**Background**

Heating and chilled-water systems with many branches need the flow in each branch set once and then kept. Commissioning fitters need a flanged manual balancing valve, DN40 PN16, that they can set, measure and shut. It is a mid-priced product, bought by the dozen, so cost matters but reliability matters more. We expect to sell 3,000 a year.

**Goals**

- Kv of at least 20 m3/h fully open, and no more than a third of full flow at half opening.
- At least 40 readable settings, without power. A setting must not drift.
- After being shut for service, the valve returns to its former setting without anyone reading a scale.
- Pressure drop can be measured under pressure with a gauge that has 3 mm needles.
- Tight shut-off by hand against 16 bar, with no more than 13 N m, throughout its life.

**Constraints**

- Flanges to GOST 33259 type B: 145 mm outside, four 18 mm holes on a 110 mm circle, raised face 88 by 3 mm. The length between faces is 232 mm, to suit existing pipework.
- Water, glycol mixture or oil, from -5 to 150 °C, in air of up to 50 °C. Working pressure is 16 bar and shell test pressure 24 bar.
- Nothing may stand more than 255 mm above the pipe's centreline.
- At most 12 kg, so that one fitter can hold it in place.
- The hand control must survive 200 N at its outer edge, since people lean on valves and lift them by it.
- The maker is an iron valve works with a turning shop and small moulding presses. Its lathes can swing a body of this size only about the pipe's axis, and its mills cannot cut large internal threads.

The designer's answer:

**What the brief comes down to**

The hardest case is shutting against 16 bar. On a seat of 43.5 mm mean diameter the water pushes back with 1.6 × 1,486 mm² = 2.4 kN. A tight soft seal needs about 0.9 kN more, so the drive must give 3.3 kN from 13 N m. The flow target sets the seat, and the 40 settings set the drive's ratio and the readout.

**1. A stem leaning 30 degrees toward the outlet**

- An upright stem turns the water through 90 degrees twice, where a leaning one turns it through 60. At about 1.2 against 0.5 velocity heads a turn, Kv falls from 24 to about 22. With 15 % uncertainty, that could miss 20.
- A 45 degree lean flows better, but brings the wheel's lower edge within about 8 mm of the flange rim's height. At 30 degrees there is about 53 mm for the fingers.

**2. A 40 mm seat and a shaped nose**

The plug lifts 12.5 mm and leaves about 705 mm² at the narrowest place. At 1 bar water runs at 14.1 m/s, so with a discharge factor of 0.66 Kv is 0.000705 × 14.1 × 3,600 × 0.66 = 24. A 32 mm seat of the same proportions gives 0.64 of that, or 15, and fails.

A flat plug would pass most of the flow in the first turns. The nose below this one keeps a ring gap of 0.4 mm after one turn and opens about 50, 85, 190, 425 and 705 mm² at turns 1 to 5.

**3. Five turns on a stem that does not rise**

- The stem has a left-hand M18x2.5 thread, so clockwise shuts. A brass hexagonal nut, the carrier, climbs it inside a fixed guide.
- The lead angle is atan(2.5 / (π × 16.4)) = 2.8 degrees, well below the friction angle, so the setting holds. Two turns of 6.25 mm would mean 6.9 degrees, which can creep at a friction of 0.1, and only 20 tenths to read.
- A rising stem would lift the wheel 12.5 mm off a fixed dial that is 3 mm thick.
- Greased, the thread takes 3,300 N × 8.2 mm × 0.224 = 6.1 N m. The PTFE thrust washer takes 3,300 × 11.1 mm × 0.08 = 2.9 N m, and seals and guide about 1 N m. The total is 10 N m.
- If the valve is shut with the full 13 N m, the thrust rises to 3.3 × 13 / 10 = 4.3 kN. The stainless stem's thread relief, 14.6 mm outside and 10 mm inside, then sees 13,000 / 477 = 27 MPa in shear and 4,300 / 89 = 48 MPa in compression.

**4. Soft sealing that ends on metal**

An FKM ring stands 0.6 mm proud of the plug and meets a raised seat 2.5 mm wide. When the ring is 0.6 mm compressed, a cone on the clamp disc lands on the seat's chamfer. More torque neither crushes the rubber nor runs the reading below zero.

Seven FKM O-rings close the paths past bonnet, gland bush, stem, memory screw and plug bore, each squeezed by about 20 %. Peroxide-cured FKM bears oil as well as hot water. Gland bush, stem and memory screw all go in from the pressure side, so pressure cannot blow them out.

**5. Reading tenths and whole turns**

A pointer on the lift would need 0.25 mm divisions for 50 settings. Instead, a fixed dial with ten ticks shows through a window in the wheel. Once a turn its finger moves a six-place turns wheel, which rides in the handwheel and shows a tick that lengthens with each turn. A light spring stops it from coasting.

The dial's sleeve drops on the bonnet in 20 degree steps. With four places on the stem's square, zero can be set within 5 degrees.

**6. Remembering a setting**

A hardened stainless screw inside the hollow stem is turned down until it touches the anvil, a pad of the same steel in the carrier's floor. The plug can still shut, but cannot rise past that place. A 4 mm hexagon key reaches the screw through the hollow wheel screw, under a pull-out cap.

If the wheel is forced open against this stop with 13 N m, the greased thread pulls with (13 - 1) / (8.2 × 0.224) = 6.5 kN. The screw's 4 mm tip then sees 6,500 / 12.6 = 516 MPa, its neck 6,500 / 35.3 = 184 MPa and the stem's thread relief 6,500 / 89 = 73 MPa. Brass yields at about half the first, so a brass tip or floor would dent and shift the setting. Steel hardened to about 50 HRC bears over 1,200 MPa. The anvil's foot is 9.5 mm across and spreads the thrust to 6,500 / 71 = 91 MPa on the brass below it.

A stainless screw can gall in a stainless stem, where a brass one would not. This one is much harder than the stem, greased behind its O-rings and turned almost without load, but its thread has to be tested over many settings.

**7. Measuring under pressure**

Each flange carries a port, one on each side of the seat. The inlet's stands on top, over a 5 mm drilling to the bore. The outlet's points sideways from a pad behind its flange, where the thread is tapped through to the bore. On top it would stand under the wheel, which can leave only about 45 mm above its open end, too little for long straight probes. The boss there stays blank, since both flanges share one form. The needle passes through two pricked FKM cores, 7.9 mm across in a 7 mm bore, which squeezes them shut. A sealed cap is the last barrier. Blue marks the inlet and red the outlet.

**8. Iron shell**

Body and bonnet are ductile iron. Bronze is a quarter denser and would bring a valve that is nearly all casting to about the 12 kg limit, at a higher price. At 24 bar the round part of the chamber sees 2.4 × 80 / (2 × 7) = 14 MPa. The flatter flanks toward the outlet also bend, so the shell test must prove them.

**Making 3,000 a year**

- Body: sand cast on its side round one core, parted in the plane of pipe and stem. Flanges are turned about the pipe; neck, seat and ports are milled. The M72x2 bonnet thread is tapped in a jig, since the shop can neither turn nor mill it.
- Bonnet: sand cast, turned in two chuckings, top hexagon milled.
- Stem, plug and clamp disc: turned from stainless 304. Wheel screw: turned from free-cutting steel and zinc plated.
- Memory screw and anvil: turned from stainless 420 and sent out for hardening.
- Bushes, carrier, ports, caps and retainers: turned from brass CW602N, which runs on stainless without galling. C360 costs less but can lose zinc in hot, aggressive water, so only the dry collar is turned from it.
- Handwheel and pan: moulded in PA6-GF30, with draft. Counter base: moulded in PPS-GF40, with draft. Dial and turns wheel: acetal. Centre cap: TPE. Tethers: silicone, for the port's heat.
- Plug seal and port cores: compression moulded. Cap seals and the ABS cover: die-cut.
- Thrust washer: turned from PTFE rod. Drag spring: coiled from stainless wire.
- Bought: O-rings, an 18 mm circlip and its support washer, an M8x25 bolt, and three 2.9x9.5 tapping screws.

**Order of assembly**

1. Press the anvil into the carrier's floor. Put O-ring, plug, seal and clamp disc on the carrier and bolt them.
2. Fit thrust washer and O-rings to the stem, run the greased memory screw with its O-rings in from below, and screw on the carrier.
3. Press the gland bush with its O-ring, then the guide bush, into the bonnet, and fit the bonnet's O-ring. Push the stem in from below; add washer and circlip.
4. Screw the bonnet into the body at 150 N m with the plug raised, so that the seal is not ground on the seat.
5. Fit ports, tethers and caps. Test under pressure, then shut the valve on its stop.
6. Build the counter into the upturned handwheel, add sleeve and collar, and put the head on at 0.0. Tighten the collar, then fit wheel screw and cap.

**Check against the brief**

- Flanges and length: met, 145 mm outside with four 18 mm holes on a 110 mm circle, a raised face of 88 by 3 mm, and 232 mm between faces.
- Kv 20: to be tested. The estimate is 24, within about 15 %.
- A third of flow at half opening: met by area. Even at turn 3 it is 190 / 705 = 27 %. Flow is to be tested.
- 40 settings: met, 50.
- No drift: met. The lead angle is 2.8 degrees, and even at a friction of 0.1 the friction angle is atan(0.1 / cos 30°) = 6.6 degrees.
- Return to setting: met. Forced with 13 N m, the memory screw's tip sees 516 MPa of the 1,200 MPa that it bears, and the loaded parts spring by about 0.06 mm, a quarter of a tenth. Whether the screw's thread stays free of galling over many settings is to be tested.
- Needle gauge: sealing is to be tested. Both ports are clear of the wheel at every setting.
- 13 N m to shut throughout its life: missed. A greased thread takes 10 N m, but the thread runs in the water, and once the grease is washed out it takes an estimated 12 to 17 N m. The carrier needs a nut of bearing-grade PEEK, which runs ungreased: at a friction of 0.2 the total is 3.3 × 8.2 × 0.28 + 3.9 = 11.5 N m, to be proved by a life test in water at 150 °C, where PEEK is softer. How the nut is keyed and held in the brass has to be worked out.
- Tight shut-off, and 16 bar working with 24 bar test: to be tested. Above 120 °C the 16 bar is missed, since PN16 flanges of ductile iron are rated slightly below it. They must be made to PN25, which has the same joint sizes at DN40 but may be heavier. Their thickness has to be taken from the standard and the mass worked out again.
- Height: met, about 228 mm at the highest arm tip.
- Mass: about 10 kg by estimate, to be weighed.
- 200 N on the wheel: to be tested. The estimate is 91 MPa beside the window, against 110 MPa allowed at room temperature. Nylon bears less when hot, so this doesn't cover a valve at 150 °C. The sum must be redone for PPS-GF40 at the window's temperature, and the roof thickened there if it falls short.
- -5 to 150 °C: missed by estimate. The feet of wheel hub and counter base may reach 133 to 145 °C, above the 130 °C that nylon bears lastingly. The base is therefore of PPS-GF40. The wheel is still of nylon and must be moulded in PPS-GF40 too, which is more brittle, so the wheel's 200 N must be worked out again and its screw posts checked for splitting. The acetal dial and turns wheel and the ABS cover lie close to the hot hub and bear less heat than nylon, so their temperature must be checked too. So must that of the nylon pan, which surrounds the hot sleeve, and of the TPE cap above the wheel screw.
- Price: not costed.

The model that follows does not yet have the PEEK nut, the PN25 flanges and the wheel of PPS-GF40. All three hold up its release, because each bears on a target or on safety.

design.py (build123d, millimetres) builds the pieces and their assembly, and ends with product, the parts list, where each made piece names the folder of its shop programs. Its other words: bodies: what moves as one, the first standing still; joins: how the copies of a body hold; joints: a tree, each at 0 in the pose drawn; holds_by: the pair that keeps a setting, or hand, or load; flexible: thin and springy; stops: copies that meet at the end of a range; couples: gears, screws, belts and cables; followers: pushed along until they touch; springs: their two ends; order: each copy with the way it comes from, and how far; show: about six seconds of the product at work; stands: false if it is held, hung or bolted down; mounted: what a wall, door or bench holds; comes_out: pulls right out; pushed: stays until it is moved on; slings: cloth or cord fast to two bodies; yearly: how many are made in a year; spec: the ratings, loads, sizes and flows of such a product. Part 1 of 2:

FILE: design.py
"""Flanged static balancing valve, DN40 PN16: Y pattern, non-rising stem, turns counter, memory stop."""
from functools import cache
from math import acos, cos, hypot, radians, sin, sqrt, tan

from build123d import *


# Body: the pipe runs along X; heights on the stem count from where its axis crosses the pipe's
LENGTH, PIPE_D = 232, 60
BORE_D = 44
FLANGE_D, FLANGE_T, BOLT_CIRCLE, BOLT_HOLE = 145, 17, 110, 18  # GOST 33259, DN40 PN16
FACE_D, FACE_H = 88, 3  # raised face to GOST 33259 type B
FLANGE_X = LENGTH / 2 - FACE_H
LEAN, STEM_X, DOME_X = 30, -33.5, -22
CHAMBER_D, CHAMBER_LOW, CHAMBER_HIGH, WAIST_D, NECK_D, BAND_Z, NECK_Z = 94, 5.5, 48, 86, 89, 62, 87
WALL, STOCK = 7, 2.5
SEAT_D, SEAT_OUT, SEAT_Z, SEAT_LEAD = 40, 46, 18, 0.5  # a narrow raised seat with a chamfered edge
BONNET_THREAD, BONNET_PITCH, MOUTH_D, MOUTH_H, MOUTH_LEAD = 72, 2, 74, 9.5, 1.7  # M72x2 under an O-ring bore
CORED_NECK_D, THREAD_FOOT, SEAT_FOOT = 65, BAND_Z - 5, CHAMBER_LOW - 1.5
BOSS_D, BOSS_Z, POST_D, PORT_X, PORT_Z, SPOT_D = 31, 47, 23, 97, 71.5, 16
PAD_D, PAD_X, PAD_Y = 25, 80, 36
WEB_T = 8
TAIL, INNER_TAIL = ((50, 18), (85, 29)), ((49, 14), (76, 21))  # reach and radius of the chamber's tail, at floor and roof
ARROW_H, ARROW = 1.5, [(24, -3), (48, -3), (48, -6), (59, -1), (48, 4), (48, 1), (24, 1)]  # flow direction
PORT_THREAD, PORT_PITCH, PORT_DRILL, PORT_TAPPED, PORT_DEEP, TAPPING_D = 13.157, 1.337, 11.5, 13, 17, 5  # Rp1/4 to ISO 7-1

# Bonnet, from its joint face
BONNET_FOOT, SHOULDER_D, SHOULDER_H, HEX_AF, HEX_TOP, HEX_TURN = 26, 90, 7.5, 63, 26, -20
TOWER_D, TOWER_LOW, TOWER_TOP = 48, 33, 67.5
COLLAR_THREAD, COLLAR_PITCH, THREAD_LOW, BONNET_TOP = 42, 1.5, 72, 87  # M42x1.5
SPIGOT_D, SPIGOT_AF, SPIGOT_TOP = 33, 28, 95  # the hexagon that keys the counter base
BONNET_GROOVE, BONNET_RELIEF = (69.2, -6, -2), (69.2, -12, -8)  # grooves: root diameter, from, to
HOLLOW_D, ROOM_D, GUIDE_LOW, GUIDE_TOP, THRUST_Z = 56, 35, -6, 15, 64

# Two brass bushes in the bonnet, so that nothing runs or seals in motion on iron
JOURNAL_D, GLAND_D, GLAND_L, GLAND_FLANGE_D, GLAND_FLANGE_T = 18, 22, 30.5, 30, 2.5
GLAND_RING_D, GLAND_RING_H = 25.2, 3.2  # recess for an O-ring 22x2
CUP_PLAY, CUP_H = 0.2, 3  # a cup round the stem's collar shuts the thrust washer in, so that it cannot creep out
GUIDE_D, GUIDE_AF, GUIDE_L = 38, 27.15, 32  # the hexagon keeps the plug from turning
GLAND_PRESS, GUIDE_PRESS = 0.04, 0.08  # the bores allow for closing by three quarters of this

# Drive
# Shutting takes 2.4 kN against 16 bar and 0.9 kN for the seal: 10 N m at the wheel with a greased thread, 12 to 17 with a bare one. Fully open, Kv is about 24.
LEAD, TURNS, STEM_THREAD = 2.5, 5, 18  # M18x2.5, left-hand, so that clockwise shuts
STROKE = LEAD * TURNS
STEM_COLLAR_D, STEM_COLLAR_Z, STEM_COLLAR_H, WASHER_T = 26, 37, 5, 1.5
STEM_Z = NECK_Z + THRUST_Z - GLAND_FLANGE_T - WASHER_T - STEM_COLLAR_H - STEM_COLLAR_Z
STEM_RINGS, RING_ROOT, RING_GROOVE = (52, 62), 14.8, 2.7  # for O-rings 14x2
SUPPORT_D, SUPPORT_T, CLIP_D, CLIP_GROOVE = 25, 1.5, 17, 1.3  # a DIN 988 washer under a DIN 471 circlip
CLIP_Z = NECK_Z + SPIGOT_TOP + SUPPORT_T + 0.1 - STEM_Z
SQUARE, SQUARE_Z, STEM_L = 14, 89, 106.8
INNER_THREAD, INNER_PITCH, INNER_DRILL, UPPER_TAPPED = 10, 1.5, 8.5, 17  # M10 for the wheel screw
SCREW_L, SCREW_HEAD_D, SCREW_HEAD_H, SCREW_KEY = 14, 20, 6, 6

# Memory stop: O-rings on its piston keep water from its greased M8x1 thread, and its socket is within reach of an ISO 2936 key
PISTON_D, PISTON_TOP, MEMORY_NUT_TOP, MEMORY_TOP = 10, 42, 58, 76  # heights in the stem
MEMORY_THREAD, MEMORY_PITCH, MEMORY_KEY, MEMORY_TIP, MEMORY_TRAVEL, MEMORY_RINGS = 8, 1, 4, 3, 13, (22, 27)
PISTON_L, MEMORY_L = MEMORY_TIP + PISTON_TOP, MEMORY_TIP + MEMORY_TOP

# Plug: the rubber seals on the seat's face; the pocket backs its rim and the disc clamps its bore
SEAL_D, SEAL_BORE, SEAL_T, SEAL_SQUEEZE = 52, 32, 5, 0.6
PLUG_D, PLUG_H, POCKET_H = 56, 12, SEAL_T - SEAL_SQUEEZE
STOP_R, NOSE_R = 20.3, 19.7  # at 0.0 the disc's cone lands on the seat's chamfer, and the rubber is squeezed no further
STOP_CONE = [(r, r - SEAT_D / 2 - SEAT_LEAD) for r in (STOP_R, NOSE_R)]
NOSE = [(STOP_R, 0), *STOP_CONE, (19.6, -3), (19.3, -5.5), (18.8, -7), (17, -7.5)]  # opens 50, 85, 190, 425 and 705 mm2 at turns 1 to 5
NOSE_H, BOLT_THREAD, BOLT_PITCH, BOLT_DRILL, BOLT_TAPPED = -NOSE[-1][1], 8, 1.25, 6.8, 18
PILOT_D, REGISTER_H = 18, 3  # the carrier's spigot centres both plug and disc
CARRIER_AF, CARRIER_D, CARRIER_SPIGOT = 27, 30, PLUG_H - POCKET_H + REGISTER_H - 0.5  # hexagon bar; water passes its turned corners
CARRIER_Z, SHANK_D, SHANK_L, NUT_L, RECESS_D = SEAT_Z + PLUG_H, 24, 23, 25, STEM_THREAD + 1
CARRIER_L = STEM_Z + STEM_COLLAR_Z - STROKE - CARRIER_Z
CARRIER_FLOOR = STEM_Z - MEMORY_TIP - MEMORY_TRAVEL - CARRIER_Z
VENT_D, VENT_Z = 3, CARRIER_FLOOR + 14
ANVIL_SEAT, ANVIL_L = 10, 6  # a hardened pad in the carrier's floor, for the memory screw's tip

# Collar, counter and handwheel
COLLAR_D, COLLAR_H, COLLAR_Z, KNURL_LOW, KNURL_HIGH = 47, 21, 165, 2.5, 13.5
FOOT_D, FOOT_H, TUBE_D, TUBE_TIP, TUBE_TOP, TUBE_BORE, KEY_W, KEY_H = 40, 3, 37, 36.2, 43.5, 32.7, 4, 3
SERRATION_STEP = 20  # with the wheel's four places on its square, zero is set within 5 degrees
BASE_Z = NECK_Z + BONNET_TOP
COLLAR_LIP, LIP_D = BASE_Z + FOOT_H - COLLAR_Z, TUBE_D + 0.4
ARMS, ARM_TURN, TIP_R, TIP_W, VALLEY_R, VALLEY_W = 5, -6, 72.5, 28, 37.5, 7.5
WHEEL_H, TIP_H, CROWN_R, PAN_H, WHEEL_Z = 32, 27.5, 33, 7, STEM_Z + SQUARE_Z
SHELL, PAN_WALL, HUB_H, RECESS_BORE, RECESS_DRAFT = 3, 2, 18, 24, 0.01
ROOF_T, ROOF_R, HUB_FILLET = 4.5, 24, 0.7  # the roof is thicker round the hub, where the arms bend it and the dial leaves no room for ribs
COVER_D, COVER_BORE, COVER_T, COVER_GAP, CAP_D, CAP_H = 64, 28, 1.5, 116, 27, 4.5
CAP_SKIRT, CAP_GRIP, NAIL_W, NAIL_H = 7, 0.25, 9, 2.5
DIAL_R, DIAL_BORE, DIAL_T, DIAL_SKIRT, FINGER_R, FINGER_D, FINGER_TURN, NOTCH_W = 22.5, 30.6, 3, 4, 24, 2.6, -24, 10.5
PLACES, STAR_R, STAR_X, STAR_SLOT, PIVOT_D = 6, 13, 34.5, 3.5, 5.8
WINDOWS, WINDOW_W, WINDOW_ROUND = (19, STAR_X + 8), 7, 2  # tenths and whole turns
PAN_R, PAN_STEP = VALLEY_R + 1, 0.4  # the pan stands back from the arm, so that the hand bears on the wheel
TONGUE_X, TONGUE_W = 64, 24
DIAL_Z = BASE_Z + TUBE_TOP
SPRING_D, SPRING_WIRE, SPRING_L, SPRING_FREE = 10.5, 0.7, 7, 13  # 3 N on the turns wheel, so that it cannot coast
POST_R, POST_Z = 29, DIAL_Z - WHEEL_Z - SPRING_L
POSTS = [(STAR_X, 0), *[(POST_R * cos(radians(a)), POST_R * sin(radians(a))) for a in (144, -144)]]

# Test ports, from the top of their R1/4 thread; they take a gauge needle of up to 3 mm
PORT_D, PORT_H, PORT_CAP_D, PORT_CAP_H, PORT_CAP_Z = 12.5, 12.5, 13, 10.5, 14.8
PORT_FOOT, PORT_NECK_D, PORT_TOP, CAP_THREAD, CAP_PITCH = 11, 8.4, 22.2, 10, 1  # M10x1 for the cap
CORE_BORE, CORE_D, CORE_L, CORE_BAND, FUNNEL_H, PRICK_D = 7, 7.9, 8, 2.75, 1.5, 0.4  # two cores in series
RETAINER_SEAT, RETAINER_L, NEEDLE_D = 8, 5, 3.2
CAP_DEEP, CAP_TAPPED, CAP_BORE, CAP_SEAL_D, CAP_SEAL_T = 9.1, 7.1, 9, 10.6, 2  # the seal lies in an undercut behind the thread
CAP_GROOVE_D, CAP_GROOVE_Z, CAP_GROOVE_W = 11.8, 2.6, 2
TETHER_T, TETHER_W, TETHER_REACH, TETHER_Z, LOWER_RING_D, UPPER_RING_D = 1.5, 4, 15, 12.8, 13.5, 16.5
TETHER_H = PORT_CAP_Z + CAP_GROOVE_Z + (CAP_GROOVE_W + TETHER_T) / 2 - TETHER_Z

ON_STEM = Pos(STEM_X, 0, 0) * Rot(0, LEAN, 0)
ALONG_PIPE = Rot(0, 90, 0)
PORTS = [Pos(-PORT_X, 0, PORT_Z), Pos(PAD_X, 0.5 - PAD_Y, 0) * Rot(90, 0, 0)]  # the outlet's points sideways, clear of the wheel


def turned(profile, rounds=None):
    """A (radius, height) outline revolved about Z; rounds gives a fillet radius by corner number."""
    with BuildPart() as piece:
        with BuildSketch(Plane.XZ) as section:
            Polygon(*profile, align=None)
            for corner, radius in (rounds or {}).items():
                fillet(section.vertices().sort_by_distance(profile[corner])[0], radius)
        revolve(axis=Axis.Z)
    return piece.part


def tube(outer, low, high, inner=0):
    return turned([(inner / 2, low), (outer / 2, low), (outer / 2, high), (inner / 2, high)])


def drilled(d, start, end, angle=140):
    """A hole along Z that ends in the drill's point."""
    tip = d / 2 / tan(radians(angle / 2))
    return turned([(0, start), (d / 2, start), (d / 2, end), (0, end + (tip if end > start else -tip))])


def grooves(*rows):
    return [tube(root + 20, low, high, root) for root, low, high in rows]


def hex_bar(across, low, high):
    with BuildPart() as bar:
        with BuildSketch(Plane.XY.offset(low)):
            RegularPolygon(across / 2, 6, major_radius=False)
        extrude(amount=high - low)
    return bar.part


def knurl(d, low, high, teeth):
    """The grooves of a straight knurl."""
    with BuildPart() as cuts:
        with BuildSketch(Plane.XY.offset(low)):
            with PolarLocations(d / 2, teeth):
                Polygon((-0.25, 0), (0.1, -0.4), (0.1, 0.4), align=None)
        extrude(amount=high - low)
    return cuts.part


def crown(z, way):
    """All that lies below (way 1) or above (-1) a gently arched face across the stem; the arch is the draft."""
    radius = 600
    return ON_STEM * Pos(0, 0, z - way * radius) * ALONG_PIPE * Rot(0, 0, 90) * tube(2 * radius, -200, 200)


def chamber(inset, low_tail, high_tail):
    """The seat chamber: round about the stem, drawn out to a tail (reach, radius) that sinks into the outlet."""
    r, low, high = CHAMBER_D / 2 - inset, CHAMBER_LOW + inset, CHAMBER_HIGH - inset
    with BuildPart() as room:
        for z, (reach, tip) in ((low - 1, low_tail), (high + 1, high_tail)):
            a = acos((r - tip) / reach)
            with BuildSketch(Plane.XY.offset(z)):
                with BuildLine():
                    head = ThreePointArc((r * cos(a), r * sin(a)), (-r, 0), (r * cos(a), -r * sin(a)))
                    tail = ThreePointArc((reach + tip * cos(a), -tip * sin(a)), (reach + tip, 0), (reach + tip * cos(a), tip * sin(a)))
                    Line(head @ 1, tail @ 0)
                    Line(tail @ 1, head @ 0)
                make_face()
        loft(ruled=True)
        add(ON_STEM.inverse() * crown(high, 1), mode=Mode.INTERSECT)
        add(ON_STEM.inverse() * crown(low, -1), mode=Mode.INTERSECT)
        fillet([e for e in room.edges() if e.bounding_box().size.Z < 8], 3)
    return ON_STEM * room.part


def inlet(d, start):
    """The inlet, which ends in a dome under the seat."""
    r = d / 2
    return ALONG_PIPE * turned([(0, start), (r, start), (r, DOME_X + r), (0, DOME_X + r)], {2: r - 1}).rotate(Axis.Z, 180)


def flange_end():
    """One flange with a boss on top and a pad on each side; its back is drafted from the parting."""
    r, back = FLANGE_D / 2, FLANGE_X - FLANGE_T
    with BuildPart() as pads:
        with BuildSketch(Plane.XZ):
            with Locations((PAD_X + 10, 0)):
                SlotOverall(PAD_D + 23, PAD_D + 3)
        extrude(amount=PAD_Y, both=True, taper=2)
        fillet(pads.edges().group_by(Axis.Y)[0] + pads.edges().group_by(Axis.Y)[-1], 2)
    with BuildPart() as end:
        with BuildSketch():
            Polygon((back - 0.8, 0), (back + 1, r + 15), (FLANGE_X + 5, r + 15), (FLANGE_X + 5, -r - 15), (back + 1, -r - 15), align=None)
        extrude(amount=r + 10, both=True)
        add(ALONG_PIPE * tube(PIPE_D, 55, FLANGE_X).rotate(Axis.Z, 90))
        fillet(end.edges(Select.NEW), 6)
        add(Pos(PORT_X, 0, 0) * turned([(0, 0), (POST_D / 2, 0), (POST_D / 2, BOSS_Z - 3), (BOSS_D / 2, BOSS_Z + 1), (BOSS_D / 2, r + 20), (0, r + 20)], {2: 4, 3: 4}))
        fillet([e for e in end.edges(Select.NEW) if e.bounding_box().min.Z < r], 3)
        add(pads.part)
        fillet(end.edges(Select.NEW), 3)
        add(ALONG_PIPE * turned([(0, 0), (r, 0), (r, FLANGE_X - 1), (r - 1, FLANGE_X), (0, FLANGE_X)]).rotate(Axis.Z, 180), mode=Mode.INTERSECT)
        fillet([e for e in end.edges() if abs(hypot((e @ 0.5).Y, (e @ 0.5).Z) - r) < 0.01 and e.bounding_box().max.X < back + 2], 1.5)
        with Locations((PAD_X, PAD_Y + 2.3, 0), (PAD_X, -PAD_Y - 2.3, 0)):
            Sphere(3, mode=Mode.SUBTRACT)  # drill-centre dimples
    return end.part


@cache
def body_outside():
    belly, end, outlet = chamber(0, *TAIL), flange_end(), ALONG_PIPE * tube(PIPE_D, -20, 60).rotate(Axis.Z, 90)
    with BuildPart() as arrow:
        with BuildSketch(Plane.XZ):
            Polygon(*ARROW, align=None)
        extrude(amount=CHAMBER_D / 2)
        add(Pos(0, -ARROW_H, 0) * (belly + outlet), mode=Mode.INTERSECT)
    with BuildPart() as shell:
        add(ON_STEM * tube(WAIST_D, -30, BAND_Z + 15).rotate(Axis.Z, 180))
        add(outlet)
        fillet(shell.edges(Select.NEW), 5)
        add(crown(CHAMBER_LOW + 0.6, -1), mode=Mode.INTERSECT)
        add(belly)
        add(inlet(PIPE_D, -PAD_X))
        fillet(shell.edges(Select.NEW), 5)
        add(ON_STEM * turned([(0, BAND_Z - 3), (WAIST_D / 2 - 1, BAND_Z - 3), (NECK_D / 2, BAND_Z + 1), (NECK_D / 2, NECK_Z), (0, NECK_Z)], {2: 4}).rotate(Axis.Z, 180))
        with BuildSketch(Plane.YZ.offset(DOME_X)):  # web under the seat
            Polygon((-WEB_T / 2, 0), (-WEB_T / 2, 3 - PIPE_D / 2), (0, 0.6 - PIPE_D / 2), (WEB_T / 2, 3 - PIPE_D / 2), (WEB_T / 2, 0), align=None)
        extrude(amount=65)
        add([end, end.rotate(Axis.Z, 180), arrow.part])
    return shell.part


def waterway():
    """What the core leaves, with stock on the seat and in the neck."""
    floor, room, neck, seat = CHAMBER_LOW + WALL, WAIST_D / 2 - WALL + 0.5, CORED_NECK_D / 2, SEAT_OUT / 2
    with BuildPart() as water:
        add(ALONG_PIPE * tube(BORE_D, -10, LENGTH / 2 + STOCK).rotate(Axis.Z, 90))
        add(crown(floor + 0.5, -1), mode=Mode.INTERSECT)
        add(chamber(WALL, *INNER_TAIL))
        add(ON_STEM * turned([(0, 30), (room, 30), (room, BAND_Z - 3), (neck, BAND_Z + 1), (neck, NECK_Z + STOCK), (0, NECK_Z + STOCK)]))
        add(ON_STEM * turned([(0, 0), (seat + 6, 0), (seat + 6, floor - 1), (seat + 1, floor + 1.5), (seat, SEAT_Z - 1), (seat, SEAT_Z + STOCK), (0, SEAT_Z + STOCK + 2)], {3: 3}), mode=Mode.SUBTRACT)
        add(inlet(BORE_D, -LENGTH / 2 - STOCK) & crown(CHAMBER_LOW, 1))
        add(ON_STEM * tube(SEAT_D - 2 * STOCK, 2, 30))
    return water.part


BOLT_PLACES = [(BOLT_CIRCLE / 2 * cos(radians(a)), BOLT_CIRCLE / 2 * sin(radians(a))) for a in range(45, 360, 90)]


def make_body():
    with BuildPart() as body:
        add(body_outside())
        add([ALONG_PIPE * tube(FACE_D, side * FLANGE_X, side * LENGTH / 2) for side in (1, -1)])
        add(waterway(), mode=Mode.SUBTRACT)
        with Locations(ON_STEM):
            add(turned([(0, SEAT_FOOT), (SEAT_D / 2, SEAT_FOOT), (SEAT_D / 2, SEAT_Z - SEAT_LEAD), (SEAT_D / 2 + SEAT_LEAD, SEAT_Z), (SEAT_OUT / 2 + 1, SEAT_Z),
                        (SEAT_OUT / 2 + 1, SEAT_Z + 10), (0, SEAT_Z + 10)]), mode=Mode.SUBTRACT)
            add(turned([(0, THREAD_FOOT), (BONNET_THREAD / 2, THREAD_FOOT), (BONNET_THREAD / 2, NECK_Z - MOUTH_H), (MOUTH_D / 2, NECK_Z - MOUTH_H),
                        (MOUTH_D / 2, NECK_Z - MOUTH_LEAD), (MOUTH_D / 2 + 1, NECK_Z), (0, NECK_Z)]), mode=Mode.SUBTRACT)
        with BuildSketch(Plane.YZ.offset(FLANGE_X), Plane.YZ.offset(-FLANGE_X + FLANGE_T + 3)):
            with Locations(BOLT_PLACES):
                Circle(BOLT_HOLE / 2)
        extrude(amount=-FLANGE_T - 3, mode=Mode.SUBTRACT)
        with Locations(PORTS[0]):
            add([tube(SPOT_D, 0, 5), tube(PORT_THREAD, -PORT_TAPPED, 0), drilled(PORT_DRILL, 0, -PORT_DEEP), tube(TAPPING_D, -PORT_Z, 0)], mode=Mode.SUBTRACT)
        with Locations(PORTS[1]):  # tapped through to the bore
            add([tube(SPOT_D, 0, 5), tube(PORT_THREAD, -PORT_DEEP, 0)], mode=Mode.SUBTRACT)
    return body.part


BONNET_BELOW = [(BONNET_THREAD / 2 - 1.5, -BONNET_FOOT), (BONNET_THREAD / 2, 1.5 - BONNET_FOOT), (BONNET_THREAD / 2, BONNET_RELIEF[2] - 1),
                (MOUTH_D / 2 - 0.05, BONNET_RELIEF[2] - 1), (MOUTH_D / 2 - 0.05, 0), (SHOULDER_D / 2 - 1, 0), (SHOULDER_D / 2, 1)]
BONNET_ABOVE = [(SPIGOT_D / 2 - 0.8, SPIGOT_TOP), (SPIGOT_D / 2, SPIGOT_TOP - 0.8), (SPIGOT_D / 2, BONNET_TOP), (COLLAR_THREAD / 2 - 1, BONNET_TOP),
                (COLLAR_THREAD / 2, BONNET_TOP - 1), (COLLAR_THREAD / 2, THREAD_LOW), (TOWER_D / 2, TOWER_TOP)]
GUIDE_SEAT = [(GUIDE_D / 2, -BONNET_FOOT), (GUIDE_D / 2, GUIDE_TOP), (ROOM_D / 2 - 0.5, GUIDE_TOP), (ROOM_D / 2 - 0.5, GUIDE_TOP + 7)]

GLAND_SEAT = [(GLAND_FLANGE_D / 2 + 0.5, GUIDE_TOP + 7), (GLAND_FLANGE_D / 2 + 0.5, THRUST_Z), (GLAND_RING_D / 2 + 0.6, THRUST_Z), (GLAND_RING_D / 2, THRUST_Z + 1),
              (GLAND_RING_D / 2, THRUST_Z + GLAND_RING_H), (GLAND_D / 2, THRUST_Z + GLAND_RING_H)]


def bonnet_outside():
    """The faces of the bonnet that stay as cast: shoulder, hexagon and tower."""
    corner = HEX_AF / sqrt(3)
    with BuildPart() as shell:
        with BuildSketch(Plane.XY.offset(SHOULDER_H - 2)):
            fillet(RegularPolygon(corner, 6).vertices(), 3)
        extrude(amount=TOWER_LOW)
        add(turned([(0, 0), (corner, 0), (corner, HEX_TOP), (TOWER_D / 2, TOWER_LOW), (0, TOWER_LOW)]), mode=Mode.INTERSECT)
        add(turned([(0, 0), *BONNET_BELOW[-2:], (SHOULDER_D / 2, SHOULDER_H), (0, SHOULDER_H + 11)], {3: 2}))
        fillet(shell.edges(Select.NEW), 2)
        add(turned([(0, HEX_TOP), (TOWER_D / 2 + 6, HEX_TOP), (TOWER_D / 2 + 6, TOWER_LOW - 4.5), (TOWER_D / 2, TOWER_LOW), (TOWER_D / 2, TOWER_TOP), (0, TOWER_TOP)], {3: 3}))
    return shell.part


def bonnet_hollow():
    """The cored rooms below and above the guide."""
    guide, mouth = ROOM_D / 2 - STOCK, -BONNET_FOOT - STOCK
    return turned([(0, mouth), (HOLLOW_D / 2, mouth), (HOLLOW_D / 2, GUIDE_LOW - 6), (guide, GUIDE_LOW), (guide, GUIDE_TOP + 3),
                   (ROOM_D / 2, GUIDE_TOP + 6), (ROOM_D / 2, THRUST_Z - 6), (0, THRUST_Z - 2)], {2: 4, 3: 2, 4: 2, 5: 2, 6: 3})

def make_bonnet():
    with BuildPart() as bonnet:
        add(bonnet_outside())
        add(turned([(0, -BONNET_FOOT), *BONNET_BELOW[:-2], (0, 0)]))
        add(turned([(0, SPIGOT_TOP), *BONNET_ABOVE, (0, TOWER_TOP)]))
        add(grooves(BONNET_GROOVE, BONNET_RELIEF), mode=Mode.SUBTRACT)
        add(bonnet_hollow(), mode=Mode.SUBTRACT)
        add(turned([(0, -BONNET_FOOT), *GUIDE_SEAT, *GLAND_SEAT, (GLAND_D / 2, SPIGOT_TOP), (0, SPIGOT_TOP)]), mode=Mode.SUBTRACT)
        add(tube(COLLAR_THREAD, BONNET_TOP, SPIGOT_TOP) - hex_bar(SPIGOT_AF, BONNET_TOP, SPIGOT_TOP), mode=Mode.SUBTRACT)
    return bonnet.part


GLAND_R, CUP_R, CUP_RIM = (GLAND_D + GLAND_PRESS) / 2, (STEM_COLLAR_D + CUP_PLAY) / 2, -GLAND_FLANGE_T - CUP_H
GLAND_OUTSIDE = [(GLAND_R - 0.4, GLAND_L), (GLAND_R, GLAND_L - 1.5), (GLAND_R, 0), (GLAND_FLANGE_D / 2, 0), (GLAND_FLANGE_D / 2, CUP_RIM)]
GLAND_CUP = [(CUP_R + 0.5, CUP_RIM), (CUP_R, CUP_RIM + 0.8), (CUP_R, -GLAND_FLANGE_T)]
GLAND_LEAD = [(JOURNAL_D / 2 + 0.6, -GLAND_FLANGE_T), (JOURNAL_D / 2, 1.6 - GLAND_FLANGE_T)]


def make_gland_bush():
    """The stem's bearing and the track of its O-rings. It goes in from the pressure side."""
    with BuildPart() as bush:
        add(turned([*GLAND_OUTSIDE, *GLAND_CUP, *GLAND_LEAD, (JOURNAL_D / 2, GLAND_L)]))
    return bush.part


GUIDE_R = (GUIDE_D + GUIDE_PRESS) / 2
GUIDE_OUTSIDE = [(GUIDE_R - 0.5, GUIDE_L), (GUIDE_R, GUIDE_L - 1.5), (GUIDE_R, 0)]


def make_guide_bush():
    """The carrier slides in its hexagon."""
    with BuildPart() as bush:
        add(turned([(0, GUIDE_L), *GUIDE_OUTSIDE, (0, 0)]))
        add(hex_bar(GUIDE_AF, 0, GUIDE_L), mode=Mode.SUBTRACT)
    return bush.part


JOURNAL_R = JOURNAL_D / 2 - 0.04
STEM_BELOW = [(STEM_THREAD / 2 - 1.7, 0), (STEM_THREAD / 2, 1.7), (STEM_THREAD / 2, STEM_COLLAR_Z), (STEM_COLLAR_D / 2, STEM_COLLAR_Z)]
STEM_ABOVE = [(JOURNAL_R - 0.6, STEM_L), (JOURNAL_R, STEM_L - 1.2), (JOURNAL_R, STEM_COLLAR_Z + STEM_COLLAR_H), (STEM_COLLAR_D / 2, STEM_COLLAR_Z + STEM_COLLAR_H)]
STEM_RELIEF = (STEM_THREAD - 3.4, STEM_COLLAR_Z - 5, STEM_COLLAR_Z)
STEM_GROOVES = [(CLIP_D, CLIP_Z, CLIP_Z + CLIP_GROOVE), *[(RING_ROOT, z - RING_GROOVE / 2, z + RING_GROOVE / 2) for z in STEM_RINGS]]
PISTON_LEAD = [(PISTON_D / 2 + 0.6, 0), (PISTON_D / 2, 1.6)]


def make_stem():
    with BuildPart() as stem:
        add(turned([(0, 0), *STEM_BELOW, *STEM_ABOVE[::-1], (0, STEM_L)]))
        add(grooves(STEM_RELIEF, *STEM_GROOVES), mode=Mode.SUBTRACT)
        add(turned([(0, 0), *PISTON_LEAD, (PISTON_D / 2, PISTON_TOP), (0, PISTON_TOP)]), mode=Mode.SUBTRACT)
        add([tube(INNER_THREAD, STEM_L - UPPER_TAPPED, STEM_L), drilled(INNER_DRILL, STEM_L, MEMORY_NUT_TOP), tube(MEMORY_THREAD, 0, STEM_L)], mode=Mode.SUBTRACT)
        with BuildSketch(Plane.XY.offset(SQUARE_Z)):
            Circle(JOURNAL_D)
            Rectangle(SQUARE, SQUARE, mode=Mode.SUBTRACT)
        extrude(amount=STEM_L, mode=Mode.SUBTRACT)
    return stem.part


WASHER_D, WASHER_BORE = STEM_COLLAR_D, JOURNAL_D + 0.3


def make_thrust_washer():
    with BuildPart() as washer:
        with BuildSketch():
            Circle(WASHER_D / 2)
            Circle(WASHER_BORE / 2, mode=Mode.SUBTRACT)
        extrude(amount=WASHER_T)
    return washer.part


PISTON_R = PISTON_D / 2 - 0.04
MEMORY_BELOW = [(2, 0), (PISTON_R, 2), (PISTON_R, PISTON_L - 0.6)]  # the small tip drags less than the thread holds
MEMORY_ABOVE = [(MEMORY_THREAD / 2 - 0.7, MEMORY_L), (MEMORY_THREAD / 2, MEMORY_L - 0.7), (MEMORY_THREAD / 2, PISTON_L), (PISTON_R - 0.3, PISTON_L), MEMORY_BELOW[-1]]
MEMORY_GROOVES = [(7.6, z - 1, z + 1) for z in MEMORY_RINGS]  # for O-rings 7.5x1.5
MEMORY_RELIEF, SOCKET_DEEP = (6.7, PISTON_L, PISTON_L + 2), 4


def socket(key, top):
    """A broached hexagon socket over its pilot hole."""
    with BuildPart() as hole:
        add([drilled(key, top, top - SOCKET_DEEP - 1), hex_bar(key, top - SOCKET_DEEP, top)])
    return hole.part


def make_memory_screw():
    with BuildPart() as screw:
        add(turned([(0, 0), *MEMORY_BELOW, *MEMORY_ABOVE[-2::-1], (0, MEMORY_L)]))
        add([*grooves(MEMORY_RELIEF, *MEMORY_GROOVES), socket(MEMORY_KEY, MEMORY_L)], mode=Mode.SUBTRACT)
    return screw.part


SCREW_BELOW = [(INNER_THREAD / 2 - 1, -SCREW_L), (INNER_THREAD / 2, 1 - SCREW_L), (INNER_THREAD / 2, 0), (SCREW_HEAD_D / 2, 0)]
SCREW_ABOVE = [(SCREW_HEAD_D / 2 - 0.8, SCREW_HEAD_H), (SCREW_HEAD_D / 2, SCREW_HEAD_H - 0.8)]
SCREW_RELIEF, SCREW_BORE = (8, -3, 0), 5


def make_wheel_screw():
    with BuildPart() as screw:
        add(turned([(0, -SCREW_L), *SCREW_BELOW, *SCREW_ABOVE[::-1], (0, SCREW_HEAD_H)]))
        add([*grooves(SCREW_RELIEF), socket(SCREW_KEY, SCREW_HEAD_H), tube(SCREW_BORE, -SCREW_L, SCREW_HEAD_H)], mode=Mode.SUBTRACT)
    return screw.part


PILOT_R = PILOT_D / 2 - 0.025
CARRIER_BELOW = [(PILOT_R - 0.5, -CARRIER_SPIGOT), (PILOT_R, 0.5 - CARRIER_SPIGOT), (PILOT_R, 0), (SHANK_D / 2, 0), (SHANK_D / 2, SHANK_L), (CARRIER_D / 2, SHANK_L + 3)]
CARRIER_ABOVE = [(CARRIER_AF / 2 - 0.5, CARRIER_L), (CARRIER_D / 2, CARRIER_L - 2)]
CARRIER_RING = -4.2
CARRIER_GROOVE = (RING_ROOT, CARRIER_RING - RING_GROOVE / 2, CARRIER_RING + RING_GROOVE / 2)


def make_carrier():
    with BuildPart() as carrier:
        add(turned([(0, -CARRIER_SPIGOT), *CARRIER_BELOW, *CARRIER_ABOVE[::-1], (0, CARRIER_L)]))
        add(hex_bar(CARRIER_AF, -CARRIER_SPIGOT, CARRIER_L), mode=Mode.INTERSECT)
        add(grooves(CARRIER_GROOVE), mode=Mode.SUBTRACT)
        add([tube(STEM_THREAD, CARRIER_FLOOR, CARRIER_L), tube(RECESS_D, CARRIER_FLOOR, CARRIER_L - NUT_L), tube(ANVIL_SEAT, CARRIER_FLOOR - ANVIL_L, CARRIER_FLOOR)], mode=Mode.SUBTRACT)
        with Locations((0, 0, -CARRIER_SPIGOT)):
            add([tube(BOLT_THREAD, 0, BOLT_TAPPED), drilled(BOLT_DRILL, 0, BOLT_TAPPED + 4)], mode=Mode.SUBTRACT)
        with BuildSketch(Plane.XZ):
            with Locations((0, VENT_Z)):
                Circle(VENT_D / 2)
        extrude(amount=CARRIER_D, both=True, mode=Mode.SUBTRACT)
    return carrier.part


ANVIL_R = (ANVIL_SEAT + 0.03) / 2


def make_anvil():
    """The memory screw lands on it. It is pressed in flush with the carrier's floor."""
    with BuildPart() as anvil:
        add(turned([(0, -ANVIL_L), (ANVIL_R - 0.25, -ANVIL_L), (ANVIL_R, 0.65 - ANVIL_L), (ANVIL_R, 0), (0, 0)]))
    return anvil.part


PLUG_BACK = [(SHANK_D / 2 + 4, PLUG_H), (PLUG_D / 2, PLUG_H - 4), (PLUG_D / 2, 0)]
PLUG_FRONT = [(SEAL_D / 2, 0), (SEAL_D / 2, POCKET_H), (PILOT_D / 2, POCKET_H), (PILOT_D / 2, PLUG_H - 1.2), (PILOT_D / 2 + 0.6, PLUG_H)]


def make_plug():
    with BuildPart() as plug:
        add(turned(PLUG_BACK + PLUG_FRONT))
    return plug.part


def make_plug_seal():
    with BuildPart() as seal:
        with BuildSketch():
            Circle(SEAL_D / 2)
            Circle(SEAL_BORE / 2, mode=Mode.SUBTRACT)
        extrude(amount=SEAL_T)
        fillet(seal.edges().filter_by(GeomType.CIRCLE), 0.5)
    return seal.part


DISC_BOSS_D, DISC_HOLE = SEAL_BORE - 0.4, 9
DISC_BACK = [(DISC_BOSS_D / 2 - 0.5, POCKET_H), (DISC_BOSS_D / 2, POCKET_H - 0.5), (DISC_BOSS_D / 2, 0), NOSE[0]]
DISC_REGISTER = [(PILOT_D / 2, POCKET_H), (PILOT_D / 2, POCKET_H - REGISTER_H), (DISC_HOLE / 2, POCKET_H - REGISTER_H)]


def make_clamp_disc():
    with BuildPart() as disc:
        add(turned([*DISC_REGISTER[::-1], *DISC_BACK, *NOSE[1:], (DISC_HOLE / 2, -NOSE_H)]))
    return disc.part


COLLAR_OUTSIDE = [(COLLAR_D / 2 - 0.8, 0), (COLLAR_D / 2, 0.8), (COLLAR_D / 2, COLLAR_H - 5), (COLLAR_D / 2 - 3, COLLAR_H)]
COLLAR_RELIEF = (COLLAR_THREAD + 0.4, COLLAR_LIP - 3, COLLAR_LIP)


def make_collar():
    with BuildPart() as collar:
        add(turned([(COLLAR_THREAD / 2, 0), *COLLAR_OUTSIDE, (LIP_D / 2, COLLAR_H), (LIP_D / 2, COLLAR_LIP), (COLLAR_THREAD / 2, COLLAR_LIP)]))
        add([tube(*COLLAR_RELIEF), knurl(COLLAR_D, KNURL_LOW, KNURL_HIGH, 90)], mode=Mode.SUBTRACT)
    return collar.part


def make_counter_base():
    """The sleeve that carries the dial. Its serrated foot drops on the bonnet's hexagon, and the collar keeps it down."""
    low, high, bore = TUBE_D / 2, TUBE_TIP / 2, TUBE_BORE / 2
    with BuildPart() as base:
        add(turned([(0, 0), (FOOT_D / 2 - 0.4, 0), (FOOT_D / 2, 0.4), (FOOT_D / 2, FOOT_H), (low, FOOT_H), (high, TUBE_TOP - DIAL_SKIRT),
                    (high, TUBE_TOP), (bore + 0.4, TUBE_TOP), (bore, FOOT_H), (0, FOOT_H)]))
        with BuildSketch():
            for turn in range(0, 60, SERRATION_STEP):
                RegularPolygon(SPIGOT_AF / 2 + 0.1, 6, major_radius=False, rotation=HEX_TURN - ARM_TURN + turn)
        extrude(amount=FOOT_H, mode=Mode.SUBTRACT)
        with Locations((-high, 0, TUBE_TOP)):
            Box(6, KEY_W + 0.2, 2 * KEY_H + 1, mode=Mode.SUBTRACT)
    return base.part


def make_tenths_dial():
    with BuildPart() as dial:
        with BuildSketch():
            Circle(DIAL_R)
            with PolarLocations(DIAL_R + 5.5, 1, FINGER_TURN):  # room for the turns wheel's horns
                RectangleRounded(15, NOTCH_W, 1.5, mode=Mode.SUBTRACT)
            with PolarLocations(FINGER_R, 1, FINGER_TURN):
                Circle(FINGER_D / 2)
                Rectangle(5, 2, align=(Align.MAX, Align.CENTER))
        extrude(amount=DIAL_T)
        add(tube(TUBE_TIP + 3.6, -DIAL_SKIRT, 0, TUBE_TIP + 0.2))
        with Locations((-TUBE_TIP / 2 - 0.5, 0, 0)):  # key
            Box(2.5, KEY_W, KEY_H, align=(Align.MIN, Align.CENTER, Align.MAX))
        add(tube(DIAL_BORE, -DIAL_SKIRT, DIAL_T), mode=Mode.SUBTRACT)
        with BuildSketch(Plane.XY.offset(DIAL_T)):
            for tenth in range(10):
                with PolarLocations(WINDOWS[0] - 0.8, 1, 36 * tenth):
                    Rectangle(0.9 * (1 + tenth % 5), 1 + tenth // 5)
        extrude(amount=-0.4, mode=Mode.SUBTRACT)
    return dial.part


def make_turns_wheel():
    pivot, foot = PIVOT_D / 2, 0.3 - SPRING_L  # the hub guides the spring and limits the end play
    with BuildPart() as star:
        with BuildSketch():
            Circle(STAR_R)
            with PolarLocations(STAR_X, PLACES):
                Circle(DIAL_R + 0.2, mode=Mode.SUBTRACT)
            with PolarLocations(STAR_R, PLACES, 180 / PLACES):
                SlotOverall(9, STAR_SLOT, mode=Mode.SUBTRACT)
        extrude(amount=DIAL_T)
        add(turned([(0, 0), (pivot + 1.5, 0), (pivot + 1.4, foot), (0, foot)]))
        add(turned([(0, DIAL_T), (pivot + 0.15, DIAL_T), (pivot + 0.24, foot), (0, foot)]), mode=Mode.SUBTRACT)
        with BuildSketch(Plane.XY.offset(DIAL_T)):
            for place in range(PLACES):  # opening steps it anticlockwise, and each whole turn shows a longer tick
                with PolarLocations(WINDOWS[1] - STAR_X, 1, -place * 360 / PLACES):
                    Rectangle(1 + place, 1)
        extrude(amount=-0.4, mode=Mode.SUBTRACT)
    return star.part


def make_drag_spring():
    with BuildPart() as spring:
        add(tube(SPRING_D, 0, SPRING_L, SPRING_D - 2 * SPRING_WIRE))
    return spring.part


def upright(builder):
    return builder.edges().filter_by(lambda e: e.bounding_box().size.Z > TIP_H / 2)


STAR_CORNERS = [Vector(r, side * w / 2).rotate(Axis.Z, (arm + step) * 360 / ARMS) for arm in range(ARMS)
                for r, w, step in ((TIP_R, TIP_W, 0), (VALLEY_R, VALLEY_W, 0.5)) for side in (-1, 1)]


def wheel_form(inset):
    """The five-armed form, or the room inside it, drafted toward its crowned top."""
    with BuildPart() as form:
        with BuildSketch():
            Polygon(*STAR_CORNERS, align=None)
            if inset:
                offset(amount=-inset, kind=Kind.INTERSECTION)
        extrude(amount=WHEEL_H + 1)
        draft(form.faces().filter_by(Plane.XY, reverse=True), Plane.XY, 1)
        fillet(upright(form).sort_by_distance((0, 0, 0))[2 * ARMS:], 3.5 - inset / 2)
        fillet(upright(form).sort_by_distance((0, 0, 0))[:2 * ARMS], 1 + inset)
        add(turned([(0, -1), (TIP_R + 8, -1), (TIP_R + 8, TIP_H - 1 - inset), (CROWN_R, WHEEL_H - inset), (0, WHEEL_H - inset)]), mode=Mode.INTERSECT)
        fillet([e for e in form.edges() if e.bounding_box().min.Z > 15 and hypot((e @ 0.5).X, (e @ 0.5).Y) > CROWN_R + 0.5], 1.5)
    return form.part


def wheel_openings():
    """The screw's recess and the two windows."""
    with BuildPart() as holes:
        add(turned([(0, HUB_H), (RECESS_BORE / 2 - RECESS_DRAFT * (WHEEL_H - HUB_H), HUB_H), (RECESS_BORE / 2 + RECESS_DRAFT, WHEEL_H + 1), (0, WHEEL_H + 1)]))
        with BuildSketch(Plane.XY.offset(WHEEL_H - 6)):
            with Locations([(x, 0) for x in WINDOWS]):
                RectangleRounded(WINDOW_W - 1, WINDOW_W, WINDOW_ROUND)
        extrude(amount=7, taper=-3)
    return holes.part


def make_handwheel():
    roof = WHEEL_H - SHELL
    with BuildPart() as wheel:
        add(wheel_form(0))
        fillet(wheel.edges().group_by(Axis.Z)[0], 1)
        add(wheel_form(SHELL), mode=Mode.SUBTRACT)
        add(turned([(0, WHEEL_H - ROOF_T), (ROOF_R, WHEEL_H - ROOF_T), (CROWN_R, roof), (0, roof)]))
        add(turned([(0, HUB_H - SHELL), (RECESS_BORE / 2 + 2.3, HUB_H - SHELL), (RECESS_BORE / 2 + 2.6, roof), (0, roof)], {1: 1.5}))
        with BuildSketch():
            RectangleRounded(SQUARE + 8, SQUARE + 8, 7)
        extrude(amount=HUB_H - SHELL, taper=-1)
        with BuildSketch(Plane.XY.offset(HUB_H)):
            RectangleRounded(SQUARE + 0.04, SQUARE + 0.04, 2)
        extrude(amount=-HUB_H, taper=-0.55, mode=Mode.SUBTRACT)
        with Locations([(x, y, POST_Z) for x, y in POSTS]):  # screw posts; the first is the turns wheel's pivot
            add(turned([(0, 0), (PIVOT_D / 2 - 0.5, 0), (PIVOT_D / 2 - 0.08, 0.7), (PIVOT_D / 2 + 0.04, roof - POST_Z), (0, roof - POST_Z)]))
        keeper = DIAL_Z + DIAL_T - WHEEL_Z  # shoulders: one keeps the dial down, the spring presses the turns wheel on the other
        add([tube(DIAL_BORE + 1.4, keeper + 0.8, roof, RECESS_BORE), Pos(STAR_X, 0) * tube(PIVOT_D + 2, keeper, roof)])
        fillet(wheel.edges(Select.NEW).filter_by(GeomType.CIRCLE).sort_by_distance((0, 0, keeper))[0], HUB_FILLET)
        with Locations([(x, y, POST_Z) for x, y in POSTS]):
            add(turned([(0, 0), (1.16, 0), (1.02, roof - POST_Z), (0, roof - POST_Z)]), mode=Mode.SUBTRACT)
        add(wheel_openings(), mode=Mode.SUBTRACT)
    return wheel.part


def pan_form(inset):
    """The hub and the counter's arm, or the room inside them."""
    with BuildPart() as form:
        with BuildSketch() as plan:
            Circle(PAN_R)
            Polygon(*STAR_CORNERS[:3], (0, 0), STAR_CORNERS[-1], align=None)
            offset(amount=-PAN_STEP - inset, kind=Kind.INTERSECTION)
            fillet(plan.vertices().group_by(Axis.X)[-1], 3.5 - inset / 2)
        extrude(amount=inset - PAN_H)
        draft([f for f in form.faces() if f.bounding_box().size.Z > 1], Plane.XY.reverse(), 1)
        fillet(form.edges().group_by(Axis.Z)[0], 2 - inset / 2)
    return form.part

def screw_well(wall=0):
    """The room for a screw and its driver, or with a wall the pillar round it."""
    low, top = wall / 2 - PAN_H, POST_Z - PAN_WALL + wall
    return turned([(0, low), (3.7 + wall, low), (3.2 + wall, top), (0, top)])


def make_counter_pan():
    with BuildPart() as pan:
        add(pan_form(0))
        add(pan_form(PAN_WALL), mode=Mode.SUBTRACT)
        with BuildSketch(Plane.YZ.offset(TONGUE_X)):  # a tongue that locates the arm in the handwheel
            Polygon((-TONGUE_W / 2 - 1.5, 1 - PAN_H), (TONGUE_W / 2 + 1.5, 1 - PAN_H), (TONGUE_W / 2 + 1.5, -0.3), (TONGUE_W / 2, -0.3), (TONGUE_W / 2 - 0.1, 3),
                    (0.1 - TONGUE_W / 2, 3), (-TONGUE_W / 2, -0.3), (-TONGUE_W / 2 - 1.5, -0.3), align=None)
        extrude(amount=-1.5)
        draft([f for f in pan.faces(Select.LAST).filter_by(Plane.YZ)], Plane.XY, 0.6)
        with Locations(POSTS):
            add(screw_well(PAN_WALL))
            add([screw_well(), tube(3.2, 0, POST_Z)], mode=Mode.SUBTRACT)
        add(tube(TUBE_D + 1, -PAN_H, 0), mode=Mode.SUBTRACT)
        with PolarLocations(PAN_R - PAN_STEP, 1, -126):  # notch in the rim
            Box(1, 1, 2 * PAN_H, mode=Mode.SUBTRACT)
    return pan.part


def make_cover():
    """The white plate, open toward the windows."""
    spread = COVER_D * tan(radians(COVER_GAP / 2))
    with BuildPart() as cover:
        with BuildSketch():
            Circle(COVER_D / 2)
            Circle(COVER_BORE / 2, mode=Mode.SUBTRACT)
            Polygon((0, 0), (COVER_D, -spread), (COVER_D, spread), align=None, mode=Mode.SUBTRACT)
        extrude(amount=COVER_T)
    return cover.part

def nail_notches():
    with BuildPart() as notches:
        with PolarLocations(RECESS_BORE / 2 + CAP_GRIP + 0.1, 2, 90):
            Box(5, NAIL_W, NAIL_H, align=(Align.MIN, Align.CENTER, Align.MIN))
    return notches.part


def make_centre_cap():
    """A soft bung, drawn free, that grips in the wheel's recess; a nail lifts it by a notch in its brim."""
    r, skirt = CAP_D / 2, RECESS_BORE / 2 + CAP_GRIP
    with BuildPart() as cap:
        add(turned([(0, CAP_H), (r - 0.1, CAP_H), (r, 0), (skirt, 0), (skirt - 0.06, 1.5 - CAP_SKIRT), (skirt - 0.6, -CAP_SKIRT),
                    (skirt - 1.5, -CAP_SKIRT), (skirt - 1.7, CAP_H - 2), (0, CAP_H - 2)], {1: 1.5, 7: 0.8}))
        add(nail_notches(), mode=Mode.SUBTRACT)
    return cap.part


PORT_BELOW = [(PORT_THREAD / 2 - 1, -PORT_FOOT), (PORT_THREAD / 2, 1 - PORT_FOOT), (PORT_THREAD / 2, -0.4), (PORT_D / 2, 0)]  # R1/4 tightens on its taper; drawn parallel
PORT_ABOVE = [(CAP_THREAD / 2 - 1, PORT_TOP), (CAP_THREAD / 2 - 1, PORT_TOP - 0.5), (CAP_THREAD / 2, PORT_TOP - 1.5), (CAP_THREAD / 2, PORT_H), (PORT_D / 2 - 0.3, PORT_H), (PORT_D / 2, PORT_H - 0.3)]
PORT_NECK, CORE_Z = (PORT_NECK_D, PORT_H, PORT_H + 2), RETAINER_L - PORT_FOOT
CORE_TOP = CORE_Z + 2 * CORE_L
PORT_MOUTH = [(RETAINER_SEAT / 2 + 0.3, -PORT_FOOT), (RETAINER_SEAT / 2, 0.5 - PORT_FOOT), (RETAINER_SEAT / 2, CORE_Z - 0.6), (CORE_BORE / 2, CORE_Z + 0.8)]  # its cone leads the cores in and stops the retainer


def make_test_port():
    with BuildPart() as port:
        add(turned([*PORT_BELOW, *PORT_ABOVE[::-1], (NEEDLE_D / 2, PORT_TOP), (NEEDLE_D / 2, CORE_TOP), (CORE_BORE / 2, CORE_TOP), *PORT_MOUTH[::-1]]))
        add(grooves(PORT_NECK), mode=Mode.SUBTRACT)
    return port.part


def make_port_core():
    """A rubber plug, drawn free: the bore squeezes its prick shut, and its slim ends leave room for what the needle pushes aside."""
    end = CORE_BORE / 2 - 1.1
    half = [(PRICK_D / 2, FUNNEL_H), (1.2, 0), (end, 0), (end, CORE_BAND - 0.75), (CORE_D / 2, CORE_BAND)]
    with BuildPart() as core:
        add(turned(half + [(r, CORE_L - z) for r, z in half[::-1]]))
    return core.part


RETAINER_D = RETAINER_SEAT + 0.03
RETAINER_OUTSIDE = [(RETAINER_SEAT / 2 - 0.22, RETAINER_L), (RETAINER_D / 2, RETAINER_L - 0.65), (RETAINER_D / 2, 0)]


def make_retainer():
    with BuildPart() as bush:
        add(turned([(NEEDLE_D / 2, RETAINER_L), *RETAINER_OUTSIDE, (NEEDLE_D / 2, 0)]))
    return bush.part


CAP_OUTSIDE = [(PORT_CAP_D / 2 - 0.3, 0), (PORT_CAP_D / 2, 0.3), (PORT_CAP_D / 2, PORT_CAP_H - 1), (PORT_CAP_D / 2 - 1, PORT_CAP_H)]
CAP_GROOVE = (CAP_GROOVE_D, CAP_GROOVE_Z, CAP_GROOVE_Z + CAP_GROOVE_W)
CAP_UNDERCUT = (CAP_SEAL_D, CAP_DEEP - CAP_SEAL_T, CAP_DEEP)


def make_port_cap():
    with BuildPart() as cap:
        add(turned([(0, 0), *CAP_OUTSIDE, (0, PORT_CAP_H)]))
        add([*grooves(CAP_GROOVE), tube(CAP_THREAD, 0, CAP_TAPPED), tube(*CAP_UNDERCUT)], mode=Mode.SUBTRACT)
        add(knurl(PORT_CAP_D, 0, PORT_CAP_H, 36), mode=Mode.SUBTRACT)
    return cap.part


def make_cap_seal():
    with BuildPart() as seal:
        with BuildSketch():
            Circle(CAP_SEAL_D / 2)
        extrude(amount=CAP_SEAL_T)
    return seal.part


def make_tether():
    with BuildPart() as tether:
        with BuildSketch(Plane.XZ):
            with Locations((0, TETHER_H / 2)):
                SlotOverall(2 * TETHER_REACH, TETHER_H)
                SlotOverall(2 * (TETHER_REACH - TETHER_T), TETHER_H - 2 * TETHER_T, mode=Mode.SUBTRACT)
            split(bisect_by=Plane.YZ, keep=Keep.BOTTOM)
        extrude(amount=TETHER_W / 2, both=True)
        for outer, inner, z in ((LOWER_RING_D, PORT_NECK_D + 0.3, 0), (UPPER_RING_D, CAP_GROOVE_D + 0.2, TETHER_H - TETHER_T)):
            add(tube(outer, z, z + TETHER_T))
            add(tube(inner, z, z + TETHER_T), mode=Mode.SUBTRACT)
    return tether.part


# Bought pieces
def make_o_ring(bore, cord):
    with BuildPart() as ring:
        Torus((bore + cord) / 2, cord / 2)
    return ring.part


def make_clip():
    with BuildPart() as clip:
        with BuildSketch():
            with Locations((-0.5, 0)):
                Circle(CLIP_D / 2 + 1.9)
            with PolarLocations(CLIP_D / 2 + 2, 2, -15, 60):
                Circle(2)
                Circle(1, mode=Mode.SUBTRACT)
            Circle(CLIP_D / 2, mode=Mode.SUBTRACT)
            Rectangle(CLIP_D, 1.6, align=(Align.MIN, Align.CENTER), mode=Mode.SUBTRACT)
        extrude(amount=1.2)
    return clip.part


def make_clip_washer():
    with BuildPart() as washer:
        add(tube(SUPPORT_D, 0, SUPPORT_T, JOURNAL_D))
    return washer.part


def make_disc_bolt():
    with BuildPart() as bolt:
        add([hex_bar(13, 0, 5.3), tube(BOLT_THREAD, -25, 0)])
    return bolt.part


def make_pan_screw():
    with BuildPart() as screw:
        add(turned([(0, -9.5), (1.45, -9.5), (1.45, 0), (2.8, 0), (2.8, 2.2), (0, 2.2)], {4: 1}))
    return screw.part


ON_FLOOR = Pos(0, 0, FLANGE_D / 2)
AXIS = (sin(radians(LEAN)), 0, cos(radians(LEAN)))
FLIP = Rot(180, 0, 0)


def at(height, turn=0):
    """A place on the stem's axis."""
    return ON_FLOOR * ON_STEM * Pos(0, 0, height) * Rot(0, 0, turn)


def ports(height):
    """The same place on the inlet's and the outlet's test port."""
    return [ON_FLOOR * place * Pos(0, 0, height) for place in PORTS]
